**Background**

Restaurants are short of waiting staff, and much of a waiter's shift is walking between kitchen and tables. We need a self-driving food delivery robot with three trays. Staff load it and choose a table on the robot. It finds its way there, guests or staff take the dishes, and it returns.

**Goals**

- Carry 10 kg on each of three trays. Each tray offers a level area of at least 430 × 330 mm and takes dishes 160 mm high.
- Let a technician change the tray heights with hand tools.
- Reach at least 1 m/s, and climb dry ramps of 5 degrees fully laden.
- Cross door sills of 10 mm.
- Stop within 1 m from top speed on a wet, level floor.
- Work 12 hours on a charge, and recharge within 4 hours.
- Stop and hold by a hand control, even if the software has hung. Staff must also be able to push a stalled robot aside.

**Constraints**

- At most 550 mm wide, 600 mm long and 1,500 mm high, so that it passes between chairs and staff see over it.
- It must turn round in an aisle 750 mm wide.
- Controls between 1.0 and 1.4 m above the floor.
- At most 45 kg empty, so that two people can lift it.
- A push of 50 N at a height of 1.2 m must not overturn the empty robot.
- It works indoors among guests, chairs and wet mopped floors. A glass spilled on any upper surface must not reach the electronics.
- The battery must be replaceable on site with hand tools.
- Volume is 3,000 a year. Factory cost is to stay under 1,800 euros, with tooling spread over three years.

# The design

## What the loads ask for

I take 40 kg for the robot and 30 kg for dishes, so 392 N empty and 687 N laden. On 5 degrees the laden robot pulls back with 687 × sin 5° = 60 N. Rolling resistance adds about 8 N.

The worst tray case is 10 kg on the front half of the top tray. The worst case for the whole robot is a push at head height.

## Turning in the aisle

The drive wheels stand at mid length and steer by their speed difference. The tray corners then sweep a circle about 640 mm across. With the drive axle moved back to the rear casters, the same corners would sweep about 945 mm and miss the 750 mm aisle.

Each wheel is a 165 mm hub motor.

| | Needed | Given |
|---|---|---|
| Torque per wheel, laden on the ramp | 68 N × 0.0825 m / 2 = 2.8 N·m | 5 N·m rated, 12 peak |
| Holding force, power off | 60 N | 2 × 4 N·m / 0.0825 m = 97 N |
| Speed | 1 m/s | 834°/s × 165 mm wheel = 1.2 m/s |

A geared motor would add a reducer and its noise for torque that I don't need.

## Grip without a wobbling base

Four casters, 300 × 350 mm apart, keep the robot upright, but weight on them is lost to braking. I assume a wet friction of 0.33.

| Option | Tyres carry, empty / laden | Result |
|---|---|---|
| Sprung drive, rigid casters | 134 / 134 N | laden wet stop from 1.2 m/s takes 1.3 m: too long |
| Sprung drive, much more preload | 270 N when empty | casters keep 122 N, and 61 × 0.3 / 1.2 = 15 N sideways at the head lifts one pair |
| Sprung drive, preloaded casters | 134 / about 270 N | wet stop in 0.6 to 0.8 m: chosen |

Each caster's 20 N/mm spring is fitted 5 mm short. Through its link it yields only above 100 × 28/36 = 78 N. Empty, a caster carries about 65 N and stands on its stop. Laden, the body sinks about 2.2 mm and the tyres take up the load at 31 N/mm each.

The swing arm is pivoted 100 mm ahead of the axle and swings 6 degrees each way, which is 10.5 mm at the wheel. A soft helper spring keeps the tyre down in dips. The tyre runs 56 mm outboard of the arm's middle, so 135 N twists it with 7.6 N·m. The bushes' middles are 34 mm apart, which turns that into about 220 N at each. A stay beside each pivot ties the floor plate to the upper plate against this twist.

## Uprights that step past the base

The upper trays are 430 mm wide, while the deck is only 453 mm wide and the uprights' feet must stand within it. So the uprights step out by 20 mm above the lowest tray, which is 394 mm wide. They lean back 8 degrees, which moves the arch and head rearward and leaves the front of the top tray open from above.

A bent tube can't make a 20 mm step within 29 mm of height. I use die-cast feet and knees for the steps and straight extrusions between them. An aluminium channel joins the knees.

Six slot levels set the heights of the upper trays. At each, two 4 mm dowels 17 mm apart keep a support level, and one M5 holds it. The worst load gives 98 N × 0.21 m = 21 N·m. Split between two supports, with their share of the weight, that puts about 640 N on a dowel, or 51 MPa in shear. Rows of holes 50 mm apart let the upper trays sit further forward, to make up for the lean.

## Pieces and processes

The cost limit decides the chassis. Bent plates need no press tools, where a cast base would need a large die. Castings are kept to shapes that repeat or can't be bent.

| Pieces | Material | Process | What it asks of the shape |
|---|---|---|---|
| Floor and upper plates, caster bridges, damper brackets | S235, 2.5 mm, zinc plated | laser, brake | clinch nuts for threads |
| Sensor brackets, battery cover | DX51D, 1.5 mm | laser, brake | straight bends |
| Swing arms, feet, knees, tray supports | A380 | die casting | draft; bores and threads cut afterwards |
| Upright cores | 6063-T6 | extrusion | one section for both sides |
| Pivot brackets, axle caps | 6061-T6 | sawn extrusion | constant section |
| Base shells, head | PC-ABS V0 | injection moulding | 1° draft, walls of 2.5 to 3.6 mm |
| Liners, covers, arch shells | PC-ABS | injection moulding | 1 mm at the liners' and covers' ends for growth |
| Trays | 5052-H32, 2 mm | laser, brake, powder coat | side lips 22 mm high |
| Tray mats | silicone | pressed | even walls |

One knee serves both sides, and one support serves all six places.

## Energy, sensing and the stop

The battery holds 25.2 V × 24 Ah = 605 Wh. I estimate an average draw of 45 W, which gives 13 hours. Charging at 8 A takes 3 hours plus the final taper. The battery lies between the wheels, where its 4.2 kg helps stability.

A lidar looks out of a slot 134 to 158 mm above the floor. A depth camera in the deck's front edge looks 6 degrees upward for table tops, and sees the floor from 0.44 m ahead.

The stop button has two contacts. One opens the drive relay's coil. The other cuts the driver's enable and the brakes' supply, and spring-applied brakes then hold. No software takes part. A separate button lifts the brakes while it is held.

## Keeping drinks out and cables in

The deck's hatch has an unbroken gasket inside its screw line. A 5 mm upstand stands on three sides of each foot, with a closed foam ring round it.

Supply wires climb the right upright and screened data cables the left, in grooves of the cores. Both plug in at the feet, so the mast is wired on the bench. Each motor lead has slack for the swing.

## Building and opening it

Casters, drives and battery go on the floor plate first, then skirt, upper plate, feet and deck. The wired mast, the head and the trays follow.

For a battery change, the low tray, deck mat and lid come off to reach the plug. Four screws then release the battery downward on its tray.

## Check against the brief

| Target | Verdict |
|---|---|
| Tray area | met: 486 × 380 mm on the smallest |
| Dish height | met: about 179 mm under the supports |
| 10 kg per tray | dowels met: 51 MPa, where plain pin steel shears at about 240; tray sag to be tested |
| Tray heights | met for the upper two; the lowest is fixed: is that enough? |
| Speed | met: 1.2 m/s |
| Ramp | torque and brakes met; needs a friction of 68 / 270 = 0.25, and a dry floor gives about 0.6 |
| 10 mm sill | missed from rest: the front casters need about 220 N and the tyres grip 160 N at 0.6. The controller must therefore take the sills marked on its map at 0.5 m/s, and back the robot off first if it has stopped at one: laden, it then holds 0.5 × 70 × 0.5² = 9 J, and lifting the front casters' (687 − 270) / 2 = 209 N by 10 mm takes 2 J. This run-up is to be tested, empty and with full glasses. No sensor looks behind the robot, so it must back off at no more than 0.1 m/s, and only once a bumper switch guards the rear too |
| Wet stop | to be tested: up to about 0.8 m, since braking pulls at the arms' pivots, 51 mm up, and takes up to 14% off the tyres |
| 12 h work, 4 h charge | to be tested; at 45 W, 12 h needs 540 / 605 = 89% of a new pack's capacity, so a larger pack, or its change at that age, must be settled |
| Stop and hold | met by the circuit; the brakes hold 97 N against 60 N on the ramp |
| Pushing aside | to be tested with power on, since one hand must hold the low release button; missed with a flat battery or a latched stop. The release button must move to the head, with a small reserve battery that feeds it even past a latched stop. It lifts the brakes and cuts the drives, only while held. The reserve's circuit has still to be worked out |
| Size | met: 493 × 536 × 1,320 mm, the top tray included |
| Turning | met: 640 mm |
| Controls | met for the stop button at 1.13 m, the wake button at 1.17 m and the screen from 1.07 to 1.28 m; missed for the main switch and brake release, which sit at 0.11 m. The switch must join the release button on the head. Room for both there, and for their leads in the mast, has still to be worked out |
| Mass | not shown: 40 kg is assumed, against 45; the pieces must be summed and the robot weighed |
| 50 N push | missed: 392 × 0.155 / 1.2 = 51 N forward if the weight stood over the axle, and about 41 N estimated in the worst direction. The casters must stand further out, in a larger base, to bring the lever above 50 × 1.2 / 392 = 0.153 m all round, by a margin that covers the weight's shift as the base tilts on its springs. The push is then to be tested |
| Spills | to be tested; the six microphone holes in the head's top would let a spill through to their board, so a waterproof acoustic membrane, 8 mm across, is stuck under each. The joint between deck and rear band lies open outside the mat, with the light board below: it must be sealed. The hub motors' sealing against mopped floors has yet to be specified |
| Battery change | met with the robot raised or laid down; ten lid screws come out first |
| Cost | not costed: parts, labour and tooling over 9,000 robots must be summed against 1,800 euros; bent plates, shared castings and one core section serve it |

The overturning limit follows from a small footprint under a high head. Three further limits remain. No dedicated sensor detects a drop, so stairs must be closed off. Drop sensors that look further ahead than the stopping distance must open the stop circuit. No bumper switch backs up the lidar and camera; one must be added to the same circuit, ahead of skirt and trays and also behind them, for backing off from a sill. Bumper, casters and base must share the 550 × 600 mm and still turn within 750 mm, and all changes together may add 5 kg at most, if the assumed 40 kg prove true. Wet ramps are excluded.

The model that follows doesn't have these changes yet: the release button with its reserve battery and the main switch on the head, the larger base with its casters further out, the drop sensors, the bumper switch and the seal at the rear band. Please hold its release until all of them are in, the battery pack and the hub motors' sealing are settled, the open sums are done and the open tests are passed.

design.py (build123d, millimetres) builds the pieces and their assembly, and ends with product, the parts list, where each made piece names the folder of its shop programs. Its other words: bodies: what moves as one, the first standing still; joins: how the copies of a body hold; joints: a tree, each at 0 in the pose drawn; stops: copies that meet at the end of a range; loops: pins that close a linkage; rolls: how it runs on the floor; springs: their two ends; order: each copy with the way it comes from, and how far; show: about six seconds of the product at work; along: threaded on before the wire is fixed; carries: the load of its use; yearly: how many are made in a year; spec: the ratings, loads, sizes and flows of such a product; drives: what moves each axis; tools: tool points with their payload; harnesses: wires and cables with their ends, holds and runs, cut to length; tolerances: datums, sizes and fits that matter, by piece. Part 1 of 5:

FILE: design.py
"""Three-tray restaurant serving robot. The front faces -Y; the origin is on the floor between the drive wheels."""

import math
from functools import cache

from build123d import *


# Mouldings
DRAFT = math.tan(math.radians(1))
FINE_DRAFT = math.tan(math.radians(0.6))
SEAM = 0.3
BASE_WALL, SKIRT_WALL = 3, 3.6
WALL = 2.5
BOSS_D, PILOT_D = 7.5, 2.8  # for 3.5 mm thread-forming screws
SMALL_BOSS_D, SMALL_PILOT_D = 6, 2.3  # for 2.9 mm thread-forming screws
WELL_D = 9  # room for a screw's head
CLEAR = {3: 3.4, 3.5: 4, 4: 4.5, 5: 5.5, 6: 6.6}  # ISO 273 clearance holes
COUNTERSINK, FLAT_HEAD = {3: 6.9, 4: 9.2}, 2.24  # for ISO 10642 heads, which are 2.24 d across
CLINCH_HOLE = {3: 4.2, 4: 5.4, 5: 6.4, 6: 8.7}  # self-clinching nuts and standoffs
DOWEL_D, DOWEL_HOLE = 4, 4.1  # ISO 2338 m6, pressed into one piece; the hole in the other
DOWEL_ZONE, FLOOR_DOWEL_ZONE = 0.05, 0.1  # the position of each jig-reamed dowel hole, in small pieces and in the floor plate

# Base shells
BASE_L, BASE_W = 526, 472
BOW_R, BASE_CORNER_R = 560, 92
HEM_Z, SLOT_Z, ROOF_Z, BAND_Z, DECK_Z = 28, 134, 158, 145, 236
BEVEL_IN, BEVEL_W = 6, 26
BEVEL_LINE = [(-205, 102, 16), (-143, 211, 48), (-46, 211, 42), (10, 140, 22)]  # its upper edge: way round from the side's middle, height
FLANK_TOE, FLANK_BROW, FLANK_HEEL = (-188, SLOT_Z), (-146, 217, 50), (-45, 217)
BAND_EDGE = [(11, BAND_Z, 20), (-53, 227, 8)]
SLOT_BACK_Y, SLOT_SWEEP = -140, 0.215  # the slot's back wall at the middle, and its run forward to each side
SHELF_Y = 184
ROOF_BACK_Y = -119  # the roof and its ledge end ahead of the hatch
SKIRT_SCREWS = [(x, y) for x in (-90, 90) for y in (-196, 196)]
ROOF_SCREWS = [(x, round(SLOT_BACK_Y + 26 - SLOT_SWEEP * abs(x))) for x in (-140, -50, 50, 140)]
DECK_SCREWS = [(x, y) for x in (-130, 130) for y in (-180, 145)]
BAND_SCREWS = [(side * x, y) for side in (1, -1) for x, y in ((212, 76), (203, 182), (80, 233))]
BAND_LEDGE_Z = 222
DECK_MAT_T, DECK_RIM = 1, 5
LID, LID_Y, LID_T, LID_LEDGE = (236, 332), -32, 3, 16  # over fuses, boards and driver
LID_SCREWS = [*((x, LID_Y + y) for x in (-112, 112) for y in (-141, -47, 47, 141)), (0, LID_Y - 160), (0, LID_Y + 160)]
INSERT_L = {3: 6, 4: 8}  # heat-set inserts
SEAL_W, SEAL_T, SEAL_FITTED = 5, 2, 1.3  # the gaskets of the lid and the feet
NOTCH_X, NOTCH_Y, NOTCH_R = 200.8, (-46, 28), 1.5  # the deck's notch for each foot
UPSTAND_T, UPSTAND_H, UPSTAND_GAP, UPSTAND_END_X = 1.5, 5, 0.5, 222.8  # round the notch, inside the liner
KERB_W, KERB_H = 4, 4  # round the upper plate's hatch
KEY_HOLE_D, PLUG_D, PLUG_T = 12, 16, 1  # plugged, over the screws that free the robot's top from its chassis
SCOOP_Z, SCOOP_Y, SCOOP_TILT = 221, -238, 23  # the middle of the depth camera's window
SCOOP_BACK_W, SCOOP_SILL, SCOOP_BLEND = 86, 14, 4
WINDOW_W, WINDOW_H, WINDOW_T = 70, 20, 2
PORT_W, PORT_H, PORT_Z = 88, 32, 108
LIGHT_W, LIGHT_H, LIGHT_R = 210, 8, 6
LIGHT_BOARD, LIGHT_BOARD_Y, LIGHT_HOLES = (200, 20), 227, [(-70, -4), (0, -4), (70, -4)]

# Uprights and arch: x across, y fore and aft of the leaning centre line, z up along it from the deck
LEAN, MAST_Y = 8, -9
MAST_DEPTH, MAST_T, MAST_X, STEP_OUT = 84, 27.5, 199, 20
STEPS, STEP_R = (142, 171, 675, 707), 18
EDGE_R, COVER_T, COVER_R = 6, 3, 2
ARCH_SEAM = 770  # liners and arch leave their moulds in different directions, so a seam parts them
FOOT_SEAM_Z, KNEE_SEAM_Z, SEAM_LINE_W, SEAM_LINE_DEPTH = 52, 640, 1, 0.4  # seams across the uprights, moulded as grooves
END_GAP = 1  # liners and covers hang from their datum screw, and have this much to grow at each end
ARCH_UNDER = [(MAST_X + 0.5, ARCH_SEAM - 30), (MAST_X - 0.5, 801, 12), (128, 809, 30)]
BELLY = [(-60, (74, 783, 30)), (60, (105, 798, 30))]  # y, and the belly's corner there: it lies level
ARCH_TOP = 885
ARCH_OVER = [(MAST_X + MAST_T + 0.5, ARCH_SEAM - 30), (MAST_X + MAST_T - 0.8, 819, 25), (115, ARCH_TOP, 20)]
BULGE = [(134, 0, 60), (84, 11, 60)]  # x and how far the arch swells forward under the head
SHOE_X, SHOE_Y, SHOE_R, COVE_R = 185, (-86, 52), 22, 7
SHOE_GAP = 1.1  # with its draft, the shoe squeezes the gasket by 25 to 40%
SLOT_LEVELS, LOW_SLOT = (501, 571, 640, 709, 760, 817), 286  # above the floor
SLOT_W, SLOT_H, SLOT_PLAY = 24, 7, 0.5
SLOT_PITCH, SLOT_DOWEL_HOLE, LAND_H = 17, 4.05, 2.7  # an M5, two dowels and their lands pass through each slot to the frame
SCREW_Y = 20
FOOT_SCREWS = [(y, z) for y in (-SCREW_Y, SCREW_Y) for z in (189, 228)]
KNEE_SCREWS = [(y, z) for y in (-SCREW_Y, SCREW_Y) for z in (622, 652)]
LOW_COVER_SCREWS = [(-SCREW_Y, 127), (SCREW_Y, 127)]
MID_COVER_SCREWS, DATUM_HOLE, FLOAT_HOLE = [(0, 290), (0, 603)], 3.6, 5  # the first is the datum; all others float in the frame
TOP_COVER_SCREWS = [(-SCREW_Y, 748), (SCREW_Y, 748), (0, 728)]
COVER_SCREWS = LOW_COVER_SCREWS + MID_COVER_SCREWS + TOP_COVER_SCREWS
PEG_HOLES = [(-SCREW_Y, 728), (SCREW_Y, 728)]
TOE_SCREW = (217, 27)  # x, z on the upright's front
CORE_W, CORE_H, CORE_WEB, CORE_FLANGE, CORE_Z = 58, 21, 5, 3, (180, 666)
GROOVE_X, GROOVE_Y, GROOVES, GROOVE_LIP, GROOVE_WALL = 10, 32.5, {-1: 6.6, 1: 5.5}, 0.7, 1.2  # a harness snaps into the front or the rear one
TIE_EYE_Y, FOOT_TIE_Z, KNEE_TIE_Z, EAR_TIE_Z = 20, (16, 106), 770, 866
MAST_PLUG_Z = 59
WEB_W, WEB_T, RIB_Y, RIB_T, LAP = 51, 5, 12, 4, 57  # feet and knees; the ribs' roots stay 1.1 from the covers' bosses
LOW_RIB_Y, RIB_SPLAY_Z = 14, (70, 110)  # a foot's ribs spread to pass the low tray's dowels
SOLE_X, SOLE_Y, SOLE_W, SOLE_T = 160, -14, 76, 6.5
SOLE_SCREWS = [(x, SOLE_Y + y) for x in (169, 191) for y in (-28, 28)]
BEAM_L, BEAM_W, BEAM_H, BEAM_T, BEAM_Z = 364, 50, 20, 4, 820
BEAM_SCREWS = [(x, y) for x in (148, 173) for y in (-14, 14)]
CAP_SCREWS, BELLY_SCREWS = [(-161, 0), (161, 0)], [(-95, 10), (95, 10)]

# Head: x across, y up the display from its middle, z out of the glass
HEAD_AT, HEAD_TILT = (0, 28, 1178), 14
HEAD_W, HEAD_LOW, HEAD_HIGH, HEAD_R, HEAD_T = 188, -134, 146, 38, 57
HEAD_RISE = 12  # the top climbs toward the back, and so lies nearly level
BEZEL, GLASS_T = 2, 2
TAPE_T, TAPE_IN = 0.5, 1  # foam tape under the glass, and how far it keeps from the edges of its ledge
LCD_W, LCD_H, LCD_T = 143, 229, 5  # 10.1 inch module
VIEW_W, VIEW_H, VIEW_R = 135.4, 216.6, 5
FRAME_Z = -10  # the back of the plate behind the display
BACK_T, BACK_IN, BACK_DRAFT_Y = 15, 6, 95
COLLAR = [(94, HEAD_LOW - 6, 42), (101, -88, 80), (114, -47)]
GRILLE_Y, GRILLE_Z, GRILLE_L, GRILLE_PITCH, GRILLE_SLIT = 47, -31, 34, 4.4, 2.2
SIM_Y, SIM_L, SIM_W, SIM_SLOT, FLAP_T = -44, 46, 13, (28, 7), 1
NAIL_NOTCH = (5.5, 8)  # half under the door's lower end
TETHER_Y, TETHER_D, TETHER_L = 18.5, 2, 9  # from the door's middle
VENTS = (18, 5.8, 3, 26)  # count, pitch, width, length
MIC_X, MIC_Z, MIC_BOARD, GASKET_T = (-40, -24, -8, 8, 24, 40), -32, (100, 26), 1
MEMBRANE_D, MEMBRANE_T = 8, 0.3  # one seals each microphone hole, inside the gasket's
EYE, EYE_D, SENSOR_DOTS = (40, 128), 9, [(-38, 128), (15, 128)]
HEAD_SCREWS, HEAD_JOINT_Z = [(x, y) for x in (-82, 82) for y in (-12, 104)], -38
MAIN_BOARD, MAIN_BOARD_Y, MOUNT_Z = (112, 130), 0, -18
MAIN_HOLES = [(x, y) for x in (-51, 51) for y in (-60, 60)]
SPEAKER_SCREWS = [(x, GRILLE_Y + y) for x in (-66, 66) for y in (-24, 24)]
AERIAL_Y, AERIAL_Z = -72, -50  # on the housing's side walls, 42 from the display's frame
EYE_SCREWS, EYE_SEAT_Z = [(EYE[0] + x, EYE[1]) for x in (-14, 14)], -14  # the lens ends 0.5 behind the glass
NECK = [(-70, -40), (-70, -126), (38, -126, 20), (68, -148, 20), (150, -148), (150, -40)]  # y, z
NECK_X, NECK_Y, NECK_TAPER, NECK_R, NECK_TOP = 55, -3, 12, 9, 111
NECK_SCREW_Z, NECK_BRACKET_W, NECK_PLATE = 910, 32, (30, 24)
SPACER_D, SPACER_L = 8, 2  # the two side screws clamp steel, not the neck's wall
NECK_TAB_SCREWS, NECK_TAB_Z, NECK_TAB_W = [(-34, 30), (34, 30)], -111, 16  # a second row, some 45 above them
NECK_FOOT_SCREWS = [(x, NECK_Y + y) for x in (-36, 36) for y in (-12, 6)]
STOP_Y, WAKE_Y = -14, 19
SKY_Z, SKY_D = -116, 24  # the ceiling camera's opening
SKY_SCREWS, SKY_SEAT_Z = [(-16, 82), (16, 82)], -136

# Trays
TRAY_L, TRAY_W, LOW_TRAY_W, TRAY_T, TRAY_R = 500, 430, 394, 2, 62
LIP_L, LIP_H, END_LIP_H = 368, 22, 11
TRAY_EDGE_R = 0.5  # the cut edges are brushed round, and drawn square
LIP_HOLES, LIP_HOLE_Z, LIP_HOLE_D = (-144, -94, 144), 11, 4
TRAY_RISE, TRAY_PITCH, TRAY_FIRST_HOLE, TRAY_SCREW_IN = 12, 50, 13, 32
TRAY_LEVELS = (SLOT_LEVELS[0], SLOT_LEVELS[4])
MAT_T, MAT_RIM_H, MAT_RIM_T = 3, 11, 4
MAT_RIB_W, MAT_RIB_H, MAT_TILES, ROSETTE_R = 4, 0.6, 6, 60
SUPPORT_L, SUPPORT_W, SUPPORT_H, SUPPORT_T, SUPPORT_PAD = 60, 68, 30, 4, 6

# Chassis
PLATE_T, THIN_T = 2.5, 1.5
FLOOR_Z, BRIDGE_Z, UPPER_Z = 33, 86, 193  # the floor plate's top, the bridges' and the upper plate's undersides
BRIDGE_L, BRIDGE_W, BRIDGE_LIP_L, BRIDGE_LEG_L, BRIDGE_LIP, BRIDGE_FOOT = 404, 84, 364, 140, 12, 19
BRIDGE_SCREW_X, BRIDGE_SCREW_OUT = 52, 13
CASTER_X, CASTER_Y, CASTER_D, CASTER_W, TRAIL = 150, 175, 64, 24, 20
CASTER_PLATE, CASTER_HOLES, CASTER_ROOM = 60, 46, 110
LINK_L, LINK_DROP, LINK_H, LINK_T, LINK_SWING = 36, 3, 28, 2, 10  # a caster's sprung link: from its pivot back and down to the axle, and up to the spring
CASTER_SPRING_D, CASTER_SPRING_Y, CASTER_SPRING_L, CASTER_SPRING_FREE = 16, -27, 20, 25  # 20 N/mm: the wheel yields from 78 N, at 12 N/mm
POST_D, POSTS = 16, [(x, y) for x in (-193, 193) for y in (-150, 150)]
STAYS = [(200, -102), (-200, -102)]  # they keep the floor plate from twisting under the pivots
UPPER_W, UPPER_LIP_L, UPPER_LIP, HATCH, HATCH_R = 442, 280, 24, (204, 236), 16
UPPER_FRONT, UPPER_REAR = [(60, -204, 20), (150, -196, 20), (205, -165, 10)], [(205, 165, 10)]
BATTERY, BATTERY_Y, PAD_T, PAD_FITTED = (150, 200, 90), -5, 3, 2
BAY, BATTERY_LIP = (153, 220), 24  # the opening in the floor plate, with room for the leads behind the battery
COVER_L, COVER_FOOT, COVER_FOOT_X = 214, 16, 87
COVER_FOOT_SCREWS, BAY_SCREWS = ([(side * COVER_FOOT_X, end * y) for side in (-1, 1) for end in (-1, 1)] for y in (97, 55))
DRIVER, DRIVER_Y = (140, 90, 30), -58
DRIVER_SCREWS = [(x, DRIVER_Y + y) for x in (-64, 64) for y in (-35, 35)]
BOARD_T, STANDOFF_L = 1.6, 8
POWER_BOARD, POWER_BOARD_Y, POWER_HOLES = (140, 104), 54, [(x, y) for x in (-65, 0, 65) for y in (-47, 47)]
MOTION_BOARD, MOTION_BOARD_Y, MOTION_HOLES = (110, 54), -150, [(x, y) for x in (-50, 50) for y in (-22, 22)]
LIDAR_Y, LIDAR_Z, LIDAR_W, LIDAR_D, LIDAR_HOLES = -205, 101, 60, 56, 44
BRACKET_SCREWS = [(x, y) for x in (-50, 50) for y in (182, 200)]  # on each bridge
CAMERA, CAMERA_HOLES = (90, 25, 25), 45
CAMERA_AT, CAMERA_TILT = (0, -231, 218.5), 6  # it sees the floor from 0.44 m ahead and a table's top from 0.67 m
CAMERA_FOOT_SCREWS = [(-34, -188), (34, -188)]
PORT_Y, PORT_PITCH, PORT_COLLAR_L, PORT_COLLAR_T = 245, 27, 14.5, 2

# Drive
WHEEL_D, WHEEL_W, TRACK, RIM_D = 165, 46, 384, 130
AXLE_D, AXLE_FLAT = 16, 6.5
ARM_X, ARM_W, ARM_H, ARM_WALL, ARM_WEB = 136, 40, 26, 6, 4
PIVOT_Y, PIVOT_Z, NOSE_R, CRANK_Y, SWING = -100, 51, 11, -46, 6  # a low pivot, so that thrust hardly lifts the body
DAMPER_Y, DAMPER_Z = 48, 63  # its lower eye
PIN_D, BUSH_D, BUSH_FLANGE_T = 10, 12, 1
CAP_L, CAP_W, CAP_H, CAP_GAP = 38, 46, 25, 0.5
SADDLE_W, SADDLE_H = 21, 6  # it aims the axle
AXLE_SCREWS = [(x, y) for x in (-11, 11) for y in (-16, 16)]
PIVOT_BRACKET_W, CHEEK_T, PIVOT_BASE = 54.4, 6, (80, 40, 5)
PIVOT_SCREW_X, PIVOT_SCREW_Y = 34, 13
TOWER_Y, TOWER_FLANGE, TOWER_FOOT, TOWER_TOP = 80, 14, 20, 20  # the damper bracket's back, and what is bent from it
TOWER_FOOT_HOLES, TOWER_TOP_HOLE = [(-8, 92), (8, 92)], (0, 65)
DAMPER_L, DAMPER_STROKE, SPRING_SEAT, BUFFER_H = 110, 15.6, 19, 7
SPRING_D, SPRING_WIRE, SPRING_COILS = 28, 3.2, 5  # 14 N/mm, 31 at the tyre: it takes up the payload as the casters yield
HELPER_WIRE, HELPER_COILS, HELPER_L, COUPLER_T = 1.8, 4.5, 10, 2  # 1.3 N/mm, just closed under the empty robot: it keeps the tyre down in a dip
SPRING_FREE, HELPER_FREE = 61.5, 26.5  # both press with 21 N as fitted
DAMPER_SLEEVE, FORK_PLAY, FORK_LEAD_IN, FORK_END_Y, FORK_R = 28, 0.4, 0.8, 31.5, 6  # the lower eye, and the arm's milled fork for it
BUMPER_D, BUMPER_H = 20, 6

# Shoulder screw, ISO 7379
DAMPER_PIN_D = 8  # shoulder diameter, h8
DAMPER_PIN_L = 40  # shoulder length, +0.25 / 0
DAMPER_PIN_M = 6  # thread, major diameter
DAMPER_PIN_PITCH = 1  # thread pitch
DAMPER_PIN_B = 11  # thread length below the shoulder, neck included
DAMPER_PIN_NECK = 4.58  # neck diameter between thread and shoulder
DAMPER_PIN_NECKW = 2.6  # neck length, without thread
DAMPER_PIN_RELIEF = 2  # grinding relief under the head, where the shoulder doesn't guide
DAMPER_PIN_HEAD = 13  # head diameter
DAMPER_PIN_K = 5.5  # head height
DAMPER_PIN_HEX = 4  # hexagon socket, across flats
DAMPER_PIN_SOCKET = 3.3  # socket depth

# Main switch
SWITCH_HOLE = 20  # hole in the panel
SWITCH_BEZEL = 23  # bezel's diameter
SWITCH_LIP = 2  # bezel's height above the panel
SWITCH_PANEL_MIN = 0.8  # thinnest panel
SWITCH_PANEL_MAX = 2.5  # thickest panel
SWITCH_DEPTH = 14  # body behind the panel's front, without terminals
SWITCH_BALL = 16.6  # rocker's diameter
SWITCH_TIP = 10  # rocker's tilt to either side
SWITCH_TABS = [(0, -3.5), (0, 3.5)]  # terminals' places
SWITCH_TAB = 4.8  # terminals' width
SWITCH_TAB_T = 0.8  # terminals' thickness
SWITCH_TAB_L = 8  # terminals' length

# Charge socket: push-pull, size 3, M18 x 1. Its plug latches by a straight push and is freed by a sleeve that stays outside the skirt
SOCKET_RING = 2  # pins on the circle
SOCKET_MID = 0  # pins in the middle, 0 or 1
SOCKET_PC = 7  # pins' circle
SOCKET_PIND = 3  # pin diameter
SOCKET_THREAD = 18  # thread, pitch 1 mm
SOCKET_FRONT = 13  # from the panel's back to the front end
SOCKET_FLANGE = 22  # flange diameter
SOCKET_FT = 2.5  # flange thickness
SOCKET_REAR = 18  # diameter behind the flange
SOCKET_BACK = 8.5  # from the panel's back to the insert's end
SOCKET_CUP = 5  # length of the solder cups
SOCKET_L = 26.5  # length overall
SOCKET_INSIDE = 14  # bore for the plug
SOCKET_NUT = 22  # nut across flats
SOCKET_NUTT = 3  # nut thickness

# Stop button
STOP_D = 16  # threaded body in the hole
STOP_COLLAR = 20  # collar diameter
STOP_COLLAR_H = 5  # collar height
STOP_HEAD = 30  # mushroom head diameter
STOP_HEAD_H = 14  # head height
STOP_RISE = 27  # head's top above the panel, without a key
STOP_TRAVEL = 4  # travel to the latch
STOP_KEY_D = 0  # lock barrel in the head, 0 for twist release
STOP_PANEL = 2  # panel thickness that it is drawn for
STOP_MAX_PANEL = 3.5  # thickest panel
STOP_NUT = 20  # fixing ring diameter
STOP_NUT_H = 4  # fixing ring height
STOP_DEEP = 28  # depth behind the panel's front, without solder tabs
STOP_BLOCK_W = 8.8  # width of one contact block
STOP_BLOCK_L = 17.8  # length of the contact blocks
STOP_BLOCKS = 2  # contact blocks side by side
STOP_SCREW = 0  # head of a terminal screw, turned from behind (0: solder tabs)
STOP_TERM_W = 2.8  # solder tab's width (0: screw terminals)
STOP_TERM_T = 0.5  # solder tab's thickness
STOP_TERM_L = 6  # solder tab's length

# Wake button
WAKE_BARREL = 12  # barrel thread, major diameter
WAKE_HEAD = 14  # head diameter
WAKE_HEAD_H = 1.5  # head height
WAKE_BUTTON = 9  # button diameter
WAKE_RAISE = 0.3  # how far the button stands above the head
WAKE_TRAVEL = 1.5  # button travel
WAKE_THREAD_L = 12  # threaded length behind the panel's front
WAKE_DEPTH = 18  # depth behind the panel's front, without the tabs
WAKE_TABS = [[-2.5, 0], [2.5, 0]]  # tabs' places, x and y
WAKE_TAB_L = 5  # tab length
WAKE_NUT = 14  # nut across flats
WAKE_PANEL = 2  # panel thickness for which the nut is drawn
WAKE_RING = []  # diameter of the light ring, on lit sizes

# Worked out from the sizes above
ADD, CUT, KEEP = Mode.ADD, Mode.SUBTRACT, Mode.INTERSECT
XY, YZ, XZ = Plane.XY, Plane.YZ, Plane.XZ
FAR = 300
MAST = Pos(0, MAST_Y, DECK_Z) * Rot(-LEAN, 0, 0)
HEAD = Pos(HEAD_AT) * Rot(90 - HEAD_TILT, 0, 0)
SCOOP = Pos(0, SCOOP_Y, SCOOP_Z) * Rot(90 - SCOOP_TILT, 0, 0)
FLOOR_IN_MAST = MAST.inverse()
HEAD_IN_MAST = MAST.inverse() * HEAD
MAST_IN_HEAD = HEAD.inverse() * MAST
NECK_SIDES = [Pos(side * NECK_X, NECK_Y, NECK_SCREW_Z) * Rot(0, 0, side * NECK_TAPER) * Rot(0, side * 90, 0) for side in (1, -1)]
TOP_SLOPE = math.tan(math.radians(HEAD_RISE))
SKY = Pos(0, NECK_TOP, -HEAD_T - BACK_T) * Rot(HEAD_TILT - 90, 0, 0)  # the neck's level top
SKY_L = (SKY.position.Z - NECK[4][1]) / math.cos(math.radians(HEAD_TILT))
CAP_SEAT_Z = BEAM_Z - SOLE_T + DRAFT * (MAST_X + WALL + WEB_T - CAP_SCREWS[1][0] - WELL_D / 2 - 2)
CORNER_X = BASE_W / 2 - BASE_CORNER_R
CORNER_TURN = math.acos(CORNER_X / (BOW_R - BASE_CORNER_R))
CORNER_Y = BASE_L / 2 - BOW_R + (BOW_R - BASE_CORNER_R) * math.sin(CORNER_TURN)
HALF_ROUND = CORNER_Y + BASE_CORNER_R * CORNER_TURN + BOW_R * (math.pi / 2 - CORNER_TURN)
GLASS_SEAT_Z = -GLASS_T - TAPE_T
SUPPORT_SCREWS = [(LAND_H - WALL - TRAY_SCREW_IN, way * TRAY_PITCH / 2) for way in (1, -1)]
SUPPORT_DOWELS = [(way * SLOT_PITCH / 2, 0) for way in (1, -1)]
CAMERA_BACK = Pos(CAMERA_AT) * Rot(90 - CAMERA_TILT, 0, 0) * Pos(0, 0, -CAMERA[2])
DAMPER_SCREWS = [(side * ARM_X, TOWER_TOP_HOLE[1]) for side in (1, -1)]
CORE_X = MAST_X + STEP_OUT + WALL
BRIDGE_TOP, UPPER_TOP = BRIDGE_Z + PLATE_T, UPPER_Z + PLATE_T
COVER_Z = FLOOR_Z - PLATE_T + BATTERY[2] + 2 * PAD_FITTED
AXLE_Z = WHEEL_D / 2
POST_L, STAY_L = UPPER_Z - BRIDGE_TOP, UPPER_Z - FLOOR_Z


# Sketches


def outline(corners):
    """A face through corners (u, v) or (u, v, radius)."""
    with BuildSketch() as sketch:
        Polygon(*[corner[:2] for corner in corners], align=None)
        for u, v, radius in (corner for corner in corners if len(corner) > 2):
            fillet(sketch.vertices().sort_by_distance((u, v, 0))[0], radius)
    return sketch.sketch


def inset(corners, by):
    """The corners of the same outline, moved inward."""
    points = [Vector(corner[:2]) for corner in corners]
    sense = math.copysign(1, sum(a.cross(b).Z for a, b in zip(points, points[1:] + points[:1])))
    moved = []
    for k, corner in enumerate(corners):
        before, after = (points[k] - points[k - 1]).normalized(), (points[(k + 1) % len(points)] - points[k]).normalized()
        point = points[k] + Vector(-before.Y - after.Y, before.X + after.X) * (sense * by / (1 + before.dot(after)))
        moved.append((point.X, point.Y, *(radius - by * math.copysign(1, sense * before.cross(after).Z) for radius in corner[2:])))
    return moved


def both_sides(half):
    return [*half, *((-corner[0], *corner[1:]) for corner in reversed(half))]


def corners_of(u0, u1, v0, v1, radius=0):
    return [(u, v, radius) if radius else (u, v) for u, v in ((u0, v0), (u1, v0), (u1, v1), (u0, v1))]


def panel(width, height, radius=0, at=(0, 0)):
    return outline(corners_of(at[0] - width / 2, at[0] + width / 2, at[1] - height / 2, at[1] + height / 2, radius))


def tab(width, length, radius):
    return outline([(-width / 2, 0), (width / 2, 0), (width / 2, length, radius), (-width / 2, length, radius)])


def dots(points, d):
    with BuildSketch() as sketch:
        with Locations(*points):
            Circle(d / 2)
    return sketch.sketch


def disc(d):
    return dots([(0, 0)], d)


def slots(points, length, width, angle=0):
    with BuildSketch() as sketch:
        with Locations(*points):
            SlotOverall(length, width, rotation=angle)
    return sketch.sketch


def hexagon(across_flats):
    with BuildSketch() as sketch:
        RegularPolygon(across_flats / 2, 6, major_radius=False)
    return sketch.sketch


def square_of(pitch, at=(0, 0)):
    return [(at[0] + u * pitch / 2, at[1] + v * pitch / 2) for u in (-1, 1) for v in (-1, 1)]


def plane_in(frame, plane=XY):
    return Plane(frame * plane.location)


# Features: each works on the part that is being built


def pad(plane, section, start, end, mode=ADD):
    extrude(plane.offset(min(start, end)) * section, amount=abs(end - start), dir=plane.z_dir, mode=mode)


def skewed(plane, section, start, end, along, mode=ADD):
    """An extrusion between two levels over a plane that runs along a mould's slide."""
    extrude(plane.offset(start) * section, amount=(end - start) / plane.z_dir.dot(Vector(along)), dir=along, mode=mode)


def blend(plane, sections, mode=ADD):
    loft([(plane.offset(level) * section).face() for level, section in sections], ruled=True, mode=mode)


def drafted(plane, corners, start, end, slope=DRAFT, mode=ADD):
    """An extrusion that narrows from start to end."""
    blend(plane, [(start, outline(corners)), (end, outline(inset(corners, slope * abs(end - start))))], mode)


def cones(plane, points, d, start, end, slope=FINE_DRAFT, mode=ADD):
    """Bosses or cored holes, d across at start and wider toward end."""
    way = plane.z_dir * math.copysign(1, end - start)
    length = abs(end - start)
    add([Solid.make_cone(d / 2, d / 2 + slope * length, length, Plane(plane.from_local_coords((*point, start)), z_dir=way)) for point in points], mode=mode)


def countersunk(plane, points, size, face, back):
    pad(plane, dots(points, CLEAR[size]), face, back, CUT)
    cones(plane, points, CLEAR[size], face + math.copysign((COUNTERSINK[size] - CLEAR[size]) / 2, back - face), face, 1, CUT)


def turned(profile, mode=ADD):
    revolve(XZ * outline(profile), Axis.Z, mode=mode)


def trim(point, outward, by=0):
    split(bisect_by=Plane(point, z_dir=outward).offset(-by), keep=Keep.BOTTOM)


def screw_bosses(plane, points, tip, root, floor, d=BOSS_D, pilot=PILOT_D):
    cones(plane, points, d, tip, root)
    cones(plane, points, pilot + 0.1, tip, floor, -FINE_DRAFT, CUT)


def screw_wells(plane, points, seat, root, mouth, hole, d=WELL_D):
    """Hollow posts that stand on seat, with the screw's head sunk inside."""
    floor = seat + math.copysign(WALL, root - seat)
    cones(plane, points, d + 4, seat, root, DRAFT)
    cones(plane, points, d, floor, mouth, DRAFT, CUT)
    pad(plane, dots(points, hole), seat, floor, CUT)


def fold(edge, width, t, angle):
    """A bend of inside radius t at a sheet's edge (X along it, Y outward). Gives the frame in which the flange goes on."""
    centre = Pos(0, 0, 2 * t if angle > 0 else -t)
    hinge = Plane(edge * centre)
    revolve(plane_in(edge, XZ) * panel(width, t, at=(0, t / 2)), Axis(hinge.origin, hinge.x_dir * math.copysign(1, angle)), abs(angle))
    return edge * centre * Rot(angle, 0, 0) * centre.inverse()


# Base shells


def base_plan(inward, z=HEM_Z):
    inward += (z - HEM_Z) * DRAFT
    x, nose, bow = BASE_W / 2 - inward, BASE_L / 2 - inward, BOW_R - inward
    y = nose - bow + math.sqrt(bow**2 - x**2)
    with BuildSketch() as sketch:
        with BuildLine():
            ThreePointArc((-x, -y), (0, -nose), (x, -y))
            Line((x, -y), (x, y))
            ThreePointArc((x, y), (0, nose), (-x, y))
            Line((-x, y), (-x, -y))
        make_face()
        fillet(sketch.vertices(), BASE_CORNER_R - inward)
    return sketch.sketch


def drum(inward, low, high, mode=ADD):
    blend(XY, [(z, base_plan(inward, z)) for z in (low, high)], mode)


def round_the_base(way, z, inward):
    """The point of the base's left half that lies a way round from the side's middle, measured along the hem."""
    inward += (z - HEM_Z) * DRAFT
    past = max(abs(way) - CORNER_Y, 0)
    if past <= BASE_CORNER_R * CORNER_TURN:
        turn, radius, centre = past / BASE_CORNER_R, BASE_CORNER_R - inward, (CORNER_X, min(abs(way), CORNER_Y))
    else:
        turn, radius, centre = CORNER_TURN + (past - BASE_CORNER_R * CORNER_TURN) / BOW_R, BOW_R - inward, (0, BASE_L / 2 - BOW_R)
    return Vector(centre[0] + radius * math.cos(turn), math.copysign(centre[1] + radius * math.sin(turn), way), z)


def bevel_ring(drop, inward, level=None):
    """A line all round the base, at a drop under the bevel's upper edge, or level."""
    ends = [(HALF_ROUND + drop, BEVEL_LINE[-1][1]), (HALF_ROUND + drop, -50), (-HALF_ROUND - drop, -50), (-HALF_ROUND - drop, BEVEL_LINE[0][1])]
    edges = [edge for edge in outline(inset(BEVEL_LINE + ends, drop)).edges().sort_by(Axis.X) if edge.bounding_box().min.Y > 0]
    runs = []
    for k, edge in enumerate(edges):
        count = 24 if k in (0, len(edges) - 1) else 6
        spots = sorted((edge @ (i / count) for i in range(count + 1)), key=lambda spot: spot.X)
        runs.append([round_the_base(spot.X, spot.Y if level is None else level, inward) for spot in spots])
    back = [[Vector(-p.X, p.Y, p.Z) for p in reversed(run)] for run in reversed(runs)]
    return Wire([Edge.make_spline(run) for run in (back[-1] + runs[0][1:], *runs[1:-1], runs[-1] + back[0][1:], *back[1:-1])])


@cache
def skirt_body(depth):
    """All that lies deeper than depth under the skirt's face."""
    run, outer, inner = BEVEL_W / BEVEL_IN, depth - 1, depth + BEVEL_IN + 1
    with BuildPart() as body:
        add(Solid.make_loft([bevel_ring(BEVEL_W + run, outer, 0), bevel_ring(BEVEL_W + run, outer), bevel_ring(-run, inner), bevel_ring(-run, inner, DECK_Z - 2)], ruled=True))
        drum(depth + BEVEL_IN, 5, DECK_Z)
        drum(depth, HEM_Z - depth, DECK_Z - 5, KEEP)
    return body.part


def skirt_edge():
    """The side view of all that lies under the skirt's upper edge."""
    return [(-FAR, 0), (FAR, 0), (FAR, BAND_Z), BAND_EDGE[0], FLANK_HEEL, FLANK_BROW, FLANK_TOE, (-FAR, SLOT_Z)]


def swept_back(corners, reach, mode=ADD):
    """A side view, drawn out along the lidar slot's back wall."""
    blend(YZ, [(x, outline([(SLOT_BACK_Y - SLOT_SWEEP * abs(x) + y, z) for y, z in corners])) for x in (-reach, 0, reach)], mode)


@cache
def skirt_shelves():
    with BuildPart() as shelves:
        swept_back([(-140, SLOT_Z - BASE_WALL), (2, SLOT_Z - BASE_WALL), (15.5, ROOF_Z), (12, ROOF_Z), (0, SLOT_Z), (-140, SLOT_Z)], BASE_W / 2)
        swept_back([(12, ROOF_Z - BASE_WALL), (34, ROOF_Z - BASE_WALL), (34, ROOF_Z), (13, ROOF_Z)], 160)  # ledge for the roof
        trim((0, ROOF_BACK_Y, ROOF_Z), (0, 1, -DRAFT))
        pad(XY, outline(corners_of(-FAR, FAR, SHELF_Y, FAR)), BAND_Z - BASE_WALL, BAND_Z)
        drum(BEVEL_IN + BASE_WALL / 2, HEM_Z, DECK_Z, KEEP)
    return shelves.part


@cache
def make_skirt():
    light_screws = [(x, LIGHT_BOARD_Y + y) for x, y in LIGHT_HOLES]
    with BuildPart() as skirt:
        add(skirt_body(0))
        add(skirt_body(SKIRT_WALL), mode=CUT)
        pad(YZ, outline(skirt_edge()), -FAR, FAR, KEEP)
        add(skirt_shelves())
        screw_wells(XY, [p for p in SKIRT_SCREWS if p[1] < 0], BRIDGE_TOP, SLOT_Z - 1, SLOT_Z + 1, CLEAR[4])
        screw_wells(XY, [p for p in SKIRT_SCREWS if p[1] > 0], BRIDGE_TOP, BAND_Z - 1, BAND_Z + 1, CLEAR[4])
        screw_bosses(XY, ROOF_SCREWS, ROOF_Z - 11, ROOF_Z - 1, ROOF_Z)
        screw_bosses(XY, light_screws, BAND_Z - 8, BAND_Z - 1, BAND_Z, SMALL_BOSS_D, SMALL_PILOT_D)
        pad(XY, dots([(0, LIDAR_Y)], LIDAR_D + 3), SLOT_Z - BASE_WALL, SLOT_Z, CUT)
        port_window(CUT)
    return skirt.part


def port_corners(inward=0):
    return inset(corners_of(-PORT_W / 2, PORT_W / 2, -PORT_H / 2, PORT_H / 2, 6), inward)


def port_window(mode=ADD):
    drafted(Plane(Pos(0, 0, PORT_Z) * XZ.location), port_corners(), -BASE_L / 2 - 2, -PORT_Y, mode=mode)


def make_port_collar():
    """It is pushed into the skirt's window, which it fills with 0.2 of squeeze all round, up to the port bracket"""
    inward = (BASE_L / 2 + 2 - PORT_Y) * DRAFT - 0.2
    with BuildPart() as part:
        drafted(XY, port_corners(inward), 0, PORT_COLLAR_L, -DRAFT)
        chamfer(part.edges().group_by(Axis.Z)[0], 0.5)
        drafted(XY, port_corners(inward + PORT_COLLAR_T), 0, PORT_COLLAR_L, -DRAFT, CUT)
    return part.part


@cache
def scoop(grow):
    """The recess in the deck's front edge, out of which the depth camera looks."""
    with BuildPart() as recess:
        pad(XY, panel(FAR, 100), -grow, 50)
        trim((0, -SCOOP_SILL, 0), (0, -1, -0.75), -grow)
        for side in (1, -1):
            trim((side * SCOOP_BACK_W / 2, 0, 0), (side, -0.35, -1.25), -grow)
        fillet([edge for edge in recess.edges() if -grow + 1 < edge.center().Z < 49 and -49 < edge.center().Y < 0], 8 + grow)
        fillet([edge for edge in recess.edges().group_by(Axis.Z)[0] if edge.center().Y < 49], SCOOP_BLEND + grow)
    return SCOOP * recess.part


@cache
def deck_body(depth):
    with BuildPart() as body:
        drum(BEVEL_IN + depth, SLOT_Z - depth, DECK_Z - depth)
        add(scoop(depth), mode=CUT)
        if not depth:
            front = body.faces().sort_by_distance(round_the_base(-HALF_ROUND, ROOF_Z, BEVEL_IN))[0]
            fillet([edge for edge in front.edges() if UPPER_Z < edge.center().Z < DECK_Z - 1], SCOOP_BLEND)
            fillet(body.edges().group_by(Axis.Z)[-1], 1.5)
    return body.part


def band_side(draft=DRAFT):
    """The side view of the rear band. Above its nose the joint with the deck stands upright"""
    (y, z, _), top = BAND_EDGE[1], DECK_Z + 10
    return [(FAR, BAND_Z), (FAR, top), (y + draft * (top - z), top), BAND_EDGE[1], BAND_EDGE[0]]


def light_notch():
    return both_sides([(LIGHT_W / 2 + 0.4, BAND_Z), (LIGHT_W / 2 + 0.2, BAND_Z + LIGHT_H + 0.1, LIGHT_R)])


def notch_corners(outward=0, side=1):
    return inset(corners_of(side * NOTCH_X, side * FAR, *NOTCH_Y, NOTCH_R), -outward)


def deck_upstands():
    """A wall round each foot's notch. The liner laps over it, so that nothing that lies on the deck can run in."""
    for side in (1, -1):
        with BuildPart(mode=Mode.PRIVATE) as upstand:
            drafted(XY, notch_corners(UPSTAND_T, side), DECK_Z, DECK_Z + UPSTAND_H)
            trim((side * UPSTAND_END_X, 0, DECK_Z), (side, 0, DRAFT))
        add(upstand.part)
        drafted(XY, notch_corners(0, side), DECK_Z - BASE_WALL, DECK_Z + UPSTAND_H, -FINE_DRAFT, CUT)


def make_foot_gasket():
    """Closed-cell foam, adhesive below and with a slip film on top: an unbroken ring under the liner's shoe and the cover's edge"""
    inner, outer = UPSTAND_T + SEAM, UPSTAND_T + SEAM + SEAL_W
    with BuildPart() as gasket:
        pad(XY, outline(corners_of(NOTCH_X - outer, MAST_X + MAST_T - SEAM, NOTCH_Y[0] - outer, NOTCH_Y[1] + outer, 2)), 0, SEAL_T)
        pad(XY, outline(corners_of(NOTCH_X - inner, UPSTAND_END_X + SEAM, NOTCH_Y[0] - inner, NOTCH_Y[1] + inner, 0.8)), 0, SEAL_T, CUT)
    return gasket.part


def lid_corners(inward=0):
    return inset(corners_of(-LID[0] / 2, LID[0] / 2, LID_Y - LID[1] / 2, LID_Y + LID[1] / 2, LID_LEDGE + 4), inward)


def deck_hatch():
    """The unbroken ledge for the lid's gasket, the blind bosses that the lid stops on, and the ribs beside them."""
    seat, x = DECK_Z - LID_T, LID[0] / 2 + 7
    ledge, floor = seat - SEAL_FITTED, seat - INSERT_L[3] - 1
    drafted(XY, lid_corners(-BASE_WALL - SEAM), DECK_Z - 1, ledge - BASE_WALL)
    drafted(XY, lid_corners(-SEAM), ledge, DECK_Z, -DRAFT, CUT)
    drafted(XY, lid_corners(LID_LEDGE), ledge, ledge - BASE_WALL, -DRAFT, CUT)
    cones(XY, LID_SCREWS, 7.6, floor - 1.5, ledge - 1)
    cones(XY, LID_SCREWS, 7.6, seat, ledge, DRAFT)
    pad(XY, dots(LID_SCREWS, 4), floor, seat, CUT)  # M3 heat-set inserts
    for side in (1, -1):
        drafted(XY, corners_of(side * x - 0.9, side * x + 0.9, -170, 135), DECK_Z - 2, DECK_Z - 11, FINE_DRAFT)
        for y in (-110, 0, 110):
            drafted(XY, corners_of(side * x, side * 156, y - 0.9, y + 0.9), DECK_Z - 2, DECK_Z - 10, FINE_DRAFT)


def window_seat(reach, mode=ADD):
    skewed(Plane(SCOOP), slots([(0, 0.4)], WINDOW_W + 0.8, WINDOW_H + 1.2), 0.2 - WINDOW_T, reach, (0, -1, 0), mode)
    skewed(Plane(SCOOP), slots([(0, 0.4)], WINDOW_W - 4, WINDOW_H - 4), -BASE_WALL, 0, (0, -1, 0), mode)


@cache
def make_deck():
    with BuildPart() as band_room:
        pad(YZ, outline(inset(band_side(-DRAFT), -SEAM)), -FAR, FAR)
        drum(BEVEL_IN + BASE_WALL + SEAM, DECK_Z - 20, DECK_Z + 20, CUT)
    with BuildPart() as deck:
        add(deck_body(0))
        add(deck_body(BASE_WALL), mode=CUT)
        trim((0, 0, ROOF_Z), (0, 0, -1))
        pad(YZ, outline(inset(skirt_edge(), -SEAM)), -FAR, FAR, CUT)
        add(band_room.part, mode=CUT)
        deck_upstands()
        deck_hatch()
        pad(XY, dots(POSTS + DAMPER_SCREWS, KEY_HOLE_D), DECK_Z - BASE_WALL, DECK_Z, CUT)
        pad(XY, dots(POSTS + DAMPER_SCREWS, PLUG_D + 2 * SEAM), DECK_Z - PLUG_T, DECK_Z, CUT)
        screw_wells(XY, DECK_SCREWS, UPPER_TOP, DECK_Z - 2, DECK_Z, CLEAR[4])
        screw_wells(XY, BAND_SCREWS, BAND_LEDGE_Z, DECK_Z - 2, DECK_Z, CLEAR[3.5])
        window_seat(0, CUT)
    return deck.part


def make_deck_lid():
    x = LID[0] / 2 - LID_LEDGE - 3
    with BuildPart() as lid:
        drafted(XY, lid_corners(), 0, LID_T)
        for y in (-50, 10, 70):  # ribs
            drafted(XY, corners_of(-x, x, y - 0.9, y + 0.9), 0, -7)
        countersunk(XY, LID_SCREWS, 3, LID_T, 0)
    return lid.part


def make_lid_gasket():
    """Closed-cell foam, adhesive on one face"""
    with BuildPart() as gasket:
        pad(XY, outline(lid_corners(LID_LEDGE - SEAL_W - 0.5)), 0, SEAL_T)
        pad(XY, outline(lid_corners(LID_LEDGE - 0.5)), 0, SEAL_T, CUT)
    return gasket.part


def make_deck_mat():
    with BuildPart() as mat:
        pad(XY, base_plan(BEVEL_IN + DECK_RIM, DECK_Z), 0, DECK_MAT_T)
        for side in (1, -1):  # it is tucked under the shoes, up to their gaskets
            pad(XY, outline([(x, y, 2) for x, y, _ in notch_corners(UPSTAND_T + SEAL_W + 2 * SEAM, side)]), 0, DECK_MAT_T, CUT)
        pad(XY, outline(both_sides([(100, -262), (50, -230.5)])), 0, DECK_MAT_T, CUT)  # clears the camera's recess
    return mat.part


@cache
def make_rear_band():
    with BuildPart() as band:
        drum(BEVEL_IN + 1, BAND_LEDGE_Z - 2, BAND_LEDGE_Z)  # ledge for the deck
        drum(BEVEL_IN + 23, BAND_Z, DECK_Z, CUT)
        trim((0, BAND_SCREWS[0][1] - 12, 0), (0, -1, 0))
        with BuildPart():
            drum(BEVEL_IN, SLOT_Z, DECK_Z)
            drum(BEVEL_IN + BASE_WALL, SLOT_Z, BAND_LEDGE_Z - 1, CUT)
            blend(XY, [(BAND_LEDGE_Z - 1, base_plan(BEVEL_IN + BASE_WALL, BAND_LEDGE_Z - 1)), (DECK_Z, base_plan(BEVEL_IN + WALL, DECK_Z))], CUT)
        pad(YZ, outline(band_side()), -FAR, FAR, KEEP)
        pad(XZ, outline(light_notch()), -FAR, 0, CUT)
        screw_bosses(XY, BAND_SCREWS, BAND_LEDGE_Z - 10, BAND_LEDGE_Z - 1, BAND_LEDGE_Z)
    return band.part


def make_light_diffuser():
    with BuildPart() as diffuser:
        drum(BEVEL_IN, BAND_Z, BAND_Z + LIGHT_H)
        blend(XY, [(BAND_Z, base_plan(BEVEL_IN + BASE_WALL + SEAM, BAND_Z)), (BAND_Z + LIGHT_H, base_plan(BEVEL_IN + BASE_WALL, BAND_Z + LIGHT_H))], CUT)
        pad(XZ, outline(both_sides([(LIGHT_W / 2 + 0.2, BAND_Z), (LIGHT_W / 2, BAND_Z + LIGHT_H, LIGHT_R)])), -FAR, 0, KEEP)
    return diffuser.part


def make_slot_roof():
    edge = BEVEL_IN + SKIRT_WALL + SEAM
    with BuildPart() as roof:
        drum(edge, ROOF_Z, ROOF_Z + 12)
        blend(XY, [(ROOF_Z + WALL, base_plan(edge + WALL, ROOF_Z)), (ROOF_Z + 12, base_plan(edge + WALL - SEAM, ROOF_Z))], CUT)
        for x in (-95, 0, 95):  # ribs
            drafted(XY, corners_of(x - 0.8, x + 0.8, -235, SLOT_BACK_Y + 8), ROOF_Z + 1, ROOF_Z + 10, FINE_DRAFT)
        drafted(XY, both_sides([(FAR, -FAR), (FAR, -166), (170, -166), (160, SLOT_BACK_Y + 1), (63, ROOF_BACK_Y)]), ROOF_Z, ROOF_Z + 12, mode=KEEP)
        pad(XY, dots(ROOF_SCREWS, CLEAR[3.5]), ROOF_Z, ROOF_Z + WALL, CUT)
    return roof.part


def make_depth_window():
    """Smoked acrylic that passes infrared, as is the ceiling window."""
    with BuildPart() as window:
        pad(XY, slots([(0, 0)], WINDOW_W, WINDOW_H), 0, WINDOW_T)
    return window.part


# Covers of the uprights and the arch


def mast_y(z):
    """Where the uprights' centre line stands at a height above the floor."""
    return MAST_Y + (z - DECK_Z) * math.tan(math.radians(LEAN))


def mast_line(depth, low=-30, high=ARCH_SEAM - END_GAP):
    """The stepped front view of an upright, at a depth behind its inner face."""
    x, shift = MAST_X + depth, 0.15 * depth
    return [(x, low), (x, STEPS[0] - shift, STEP_R), (x + STEP_OUT, STEPS[1] - shift, STEP_R), (x + STEP_OUT, STEPS[2] + shift, STEP_R), (x, STEPS[3] + shift, STEP_R), (x, high)]


def mast_strip(near, far, **ends):
    return outline(mast_line(near, **ends) + mast_line(far, **ends)[::-1])


def step_at(z):
    return STEP_OUT if STEPS[1] < z < STEPS[2] else 0


def slot_places(levels):
    return [(mast_y(z), z) for z in levels]


def slot_dowels(levels):
    return [(y + way * SLOT_PITCH / 2, z) for y, z in slot_places(levels) for way in (-1, 1)]

def other_hand(side):
    if side < 0:
        mirror(about=YZ, mode=Mode.REPLACE)


@cache
def liner_body(depth):
    half = MAST_DEPTH / 2 - depth
    with BuildPart() as body:
        pad(XZ, outline([*mast_line(depth, high=ARCH_SEAM + 10), (FAR, ARCH_SEAM + 10), (FAR, -30)]), -FAR, FAR)
        for way in (1, -1):
            trim((MAST_X + MAST_T, way * half, 0), (-FINE_DRAFT, way, 0))
        fillet([edge for edge in body.edges() if abs(edge.center().Y) > half - 2 and edge.center().X < FAR - 1 and 0 < edge.center().Z < ARCH_SEAM], EDGE_R - depth)
    return body.part


def toe_hole(reach, mode=ADD):
    face = MAST_DEPTH / 2
    pad(XZ, dots([TOE_SCREW], CLEAR[3]), face - WALL - 1, reach, mode)
    cones(XZ, [TOE_SCREW], CLEAR[3], face - 1.5, face, 1, mode)


def upstand_room(grow=0, mode=ADD):
    """The pocket in the liner's foot that takes the deck's upstand."""
    out = UPSTAND_T + UPSTAND_GAP + grow
    drafted(plane_in(FLOOR_IN_MAST, YZ), corners_of(NOTCH_Y[0] - out, NOTCH_Y[1] + out, DECK_Z - 3, DECK_Z + UPSTAND_H + UPSTAND_GAP + grow), NOTCH_X - out, MAST_X + MAST_T, -FINE_DRAFT, mode)


@cache
def liner(side):
    level, across = Plane(FLOOR_IN_MAST), plane_in(FLOOR_IN_MAST, YZ)
    rim = MAST_X + MAST_T - COVER_T
    with BuildPart() as shoe:
        drafted(across, corners_of(*SHOE_Y, DECK_Z + SHOE_GAP, DECK_Z + 3.6), rim + 10, SHOE_X - 1, FINE_DRAFT)
        pad(level, outline([(FAR, SHOE_Y[0] - 1), (FAR, SHOE_Y[1] + 1), (SHOE_X, SHOE_Y[1] - 2, SHOE_R), (SHOE_X, SHOE_Y[0] + 2, SHOE_R)]), DECK_Z - 1, DECK_Z + 5, KEEP)
    with BuildPart() as seam:
        drafted(YZ, corners_of(-FAR, FAR, KNEE_SEAM_Z - SEAM_LINE_W / 2, KNEE_SEAM_Z + SEAM_LINE_W / 2), MAST_X + STEP_OUT, rim + STEP_OUT + 1, FINE_DRAFT)
        add(liner_body(SEAM_LINE_DEPTH), mode=CUT)
    with BuildPart() as part:
        add(liner_body(0))
        split(bisect_by=level.offset(DECK_Z + 2))
        add(shoe.part)
        pad(XZ, mast_strip(MAST_T - COVER_T, FAR, high=ARCH_TOP), -FAR, FAR, CUT)
        root = [edge for edge in part.edges() if 2.5 < (MAST * edge).center().Z - DECK_Z < 4 and abs(edge.center().Y) < MAST_DEPTH / 2 + 0.5 and MAST_X - 0.5 < edge.center().X < rim - 1]
        fillet(root, COVE_R)
        add(liner_body(WALL), mode=CUT)
        upstand_room(mode=CUT)
        add(seam.part, mode=CUT)
        trim((MAST_X, 0, ARCH_SEAM - END_GAP), (FINE_DRAFT, 0, 1))
        pad(across, slots(slot_places((LOW_SLOT, *SLOT_LEVELS)), SLOT_W, SLOT_H), MAST_X - 1, FAR, CUT)
        pad(YZ, dots(FOOT_SCREWS + KNEE_SCREWS, 3), MAST_X, FAR, CUT)  # for a 2.5 key
        pad(YZ, dots(COVER_SCREWS, CLEAR[3.5]), MAST_X, FAR, CUT)
        pad(YZ, slots(PEG_HOLES, CLEAR[3.5] + 2 * END_GAP, CLEAR[3.5], 90), MAST_X, FAR, CUT)
        for y, z in COVER_SCREWS:
            cones(YZ, [(y, z)], CLEAR[3.5], MAST_X + step_at(z) + 1.6, MAST_X + step_at(z), 1, CUT)
        toe_hole(MAST_DEPTH, CUT)
        other_hand(side)
    return part.part


def make_left_liner():
    return liner(1)


def make_right_liner():
    return liner(-1)


@cache
def upright_cover(side):
    inner, half = MAST_T - COVER_T, MAST_DEPTH / 2
    with BuildPart() as part:
        pad(XZ, mast_strip(inner, MAST_T), -half, half)
        outer = [face for face in part.faces() if face.normal_at().X > 0.5]
        fillet([edge for face in outer for edge in face.edges() if abs(edge.center().Y) > half - 0.1], COVER_R)
        heel = half * math.tan(math.radians(LEAN))
        pad(YZ, outline([(half - 4, -20), (half + 11, -20), (half + 11, heel + 3), (half, heel + 1.5, 9), (half, heel + 14), (half - 4, heel + 14)]), MAST_X + inner, MAST_X + MAST_T)
        for way in (1, -1):  # lips that locate it in the liner
            pad(XZ, mast_strip(inner - 2.5, inner + 1, low=45, high=ARCH_SEAM - 8), way * (half - WALL - SEAM), way * (half - WALL - SEAM - 1.5))
        for y, z in COVER_SCREWS:
            x = MAST_X + step_at(z)
            screw_bosses(YZ, [(y, z)], x + WALL + WEB_T, x + inner + 1, x + inner)
        lug = half - WALL - 0.2
        drafted(YZ, corners_of(-lug, -lug + 6, TOE_SCREW[1] - 3.2, TOE_SCREW[1] + 3.2), MAST_X + inner + 1, TOE_SCREW[0] - 3.5, FINE_DRAFT)
        pad(XZ, dots([TOE_SCREW], SMALL_PILOT_D), 0, half, CUT)
        for z in (FOOT_SEAM_Z, KNEE_SEAM_Z):
            face = MAST_X + step_at(z) + MAST_T
            drafted(YZ, corners_of(-FAR, FAR, z - SEAM_LINE_W / 2, z + SEAM_LINE_W / 2), face, face - SEAM_LINE_DEPTH, 10 * DRAFT, CUT)
        split(bisect_by=Plane(FLOOR_IN_MAST).offset(DECK_Z + SEAL_FITTED))
        other_hand(side)
    return part.part


def make_left_cover():
    return upright_cover(1)


def make_right_cover():
    return upright_cover(-1)


def arch_plan(depth, bulge):
    half = MAST_DEPTH / 2 - 30 * FINE_DRAFT
    return inset(both_sides([(FAR, half), (FAR, -half), *((x, -half - out, radius) for x, out, radius in bulge)]), depth)


def arch_over(depth):
    """The front view of all that lies deeper than depth under the arch's top."""
    return outline(inset(both_sides(ARCH_OVER), depth))


@cache
def arch_body(depth):
    """All that lies deeper than depth behind the arch's front, back and underside."""
    low, high = ARCH_SEAM - 30, ARCH_TOP + 20
    with BuildPart() as body:
        drafted(XY, arch_plan(depth, BULGE), low, high, -FINE_DRAFT)
        blend(XZ, [(-y, outline(inset(both_sides([*ARCH_UNDER, corner]), -depth))) for y, corner in BELLY], CUT)
        trim((0, 0, low + 10), (0, 0, -1))
        under = [face for face in body.faces() if abs(face.normal_at().Y) < 0.3 and abs(face.center().X) < MAST_X + 10 and face.center().Z < ARCH_TOP]
        fillet([edge for face in under for edge in face.edges() if abs(edge.center().Y) > MAST_DEPTH / 3], EDGE_R - depth)
    return body.part


def collar(grow):
    """The white rim under the head, as the arch cradles it."""
    (x0, y0, _), (x1, y1) = COLLAR[1:]
    return outline(inset(both_sides([*COLLAR[:2], (2 * x1 - x0, 2 * y1 - y0)]), -grow))


@cache
def make_arch_shell():
    with BuildPart() as posts:
        cones(XY, BELLY_SCREWS, WELL_D + 4, BEAM_Z, ARCH_SEAM, DRAFT)
        cones(XY, CAP_SCREWS, WELL_D + 4, CAP_SEAT_Z, ARCH_SEAM, DRAFT)
        add(arch_body(WALL / 2), mode=KEEP)
    with BuildPart() as shell:
        add(arch_body(0))
        add(arch_body(WALL), mode=CUT)
        pad(XZ, arch_over(COVER_T + 0.1), -FAR, FAR, KEEP)
        trim((0, 0, ARCH_SEAM), (0, 0, -1))
        pad(Plane(HEAD_IN_MAST), collar(0.5), -HEAD_T - 12, 0, CUT)
        add(posts.part)
        for points, seat, d in ((BELLY_SCREWS, BEAM_Z, 4), (CAP_SCREWS, CAP_SEAT_Z, 3.5)):
            cones(XY, points, WELL_D, seat - WALL, ARCH_SEAM, DRAFT, CUT)
            pad(XY, dots(points, CLEAR[d]), seat - WALL, seat, CUT)
    return shell.part


def neck_half_width(y):
    return NECK_X - (y - NECK_Y) * math.tan(math.radians(NECK_TAPER))


def neck_opening(grow=0):
    """The plan of the opening through which the neck brackets and the cables rise."""
    return inset(both_sides([(neck_half_width(y) - WALL, y, 6) for y in (-26, 21)]), -grow)


@cache
def make_arch_cap():
    with BuildPart() as posts:
        cones(XY, CAP_SCREWS, BOSS_D, BEAM_Z + BEAM_T, ARCH_TOP)
        pad(XZ, arch_over(COVER_T / 2), -FAR, FAR, KEEP)
    with BuildPart() as cap:
        pad(XZ, arch_over(0), -FAR, FAR)
        drafted(XY, arch_plan(0, []), ARCH_SEAM - 30, ARCH_TOP + 20, -FINE_DRAFT, KEEP)
        trim((0, 0, ARCH_SEAM), (0, 0, -1))
        fillet([edge for edge in cap.edges() if abs(edge.center().Y) > MAST_DEPTH / 3 and edge.center().Z > ARCH_SEAM + 1], COVER_R)
        pad(XZ, arch_over(COVER_T), -FAR, FAR, CUT)
        add(posts.part)
        cones(XY, CAP_SCREWS, PILOT_D + 0.2, BEAM_Z + BEAM_T, BEAM_Z + 34, -FINE_DRAFT, CUT)
        pad(XY, outline(both_sides([(116, -60), (116, -38.5), (96, -38.5), (91, -27)])), ARCH_TOP - 10, ARCH_TOP, CUT)  # clears the head's back
        pad(XY, outline(corners_of(-NECK_X - 3, NECK_X + 3, -40, -12, 3)), ARCH_TOP - COVER_T, ARCH_TOP, CUT)
        pad(XY, outline(neck_opening(1)), ARCH_TOP - COVER_T, ARCH_TOP, CUT)
    return cap.part


# Head


def head_corners(depth=0, z=0):
    return inset(corners_of(-HEAD_W / 2, HEAD_W / 2, HEAD_LOW, HEAD_HIGH - z * (TOP_SLOPE - DRAFT), HEAD_R), depth + z * DRAFT)


def head_form(depth, start, end, mode=ADD):
    blend(XY, [(z, outline(head_corners(depth, z))) for z in (start, end)], mode)


def grille():
    """Oval slits one inside the other, broken by two chevrons."""
    with BuildSketch() as sketch:
        for ring in (3.5, 2.5, 1.5, 0.5):
            SlotCenterToCenter(GRILLE_L, 2 * ring * GRILLE_PITCH + GRILLE_SLIT)
            SlotCenterToCenter(GRILLE_L, 2 * ring * GRILLE_PITCH - GRILLE_SLIT, mode=CUT)
        for end, angle in ((1, 58), (1, -58), (-1, 122), (-1, -122)):
            with Locations(Location((end * (GRILLE_L / 2 - 7), 0), angle)):
                Rectangle(26, GRILLE_SLIT, align=(Align.MIN, Align.CENTER), mode=CUT)
    return Pos(GRILLE_Y, GRILLE_Z) * sketch.sketch


def vent_slots():
    """A row of slots in a field with round ends."""
    count, pitch, width, length = VENTS
    with BuildSketch() as sketch:
        for k in range(count):
            x = (k - (count - 1) / 2) * pitch
            beyond = max(abs(x) - (count * pitch - length) / 2, 0)
            with Locations((x, GRILLE_Z)):
                SlotOverall(math.sqrt(length**2 - 4 * beyond**2), width, rotation=90)
    return sketch.sketch


def display_pocket():
    return corners_of(-LCD_W / 2 - 1, LCD_W / 2 + 1, -LCD_H / 2 - 1, LCD_H / 2 + 1, 2)
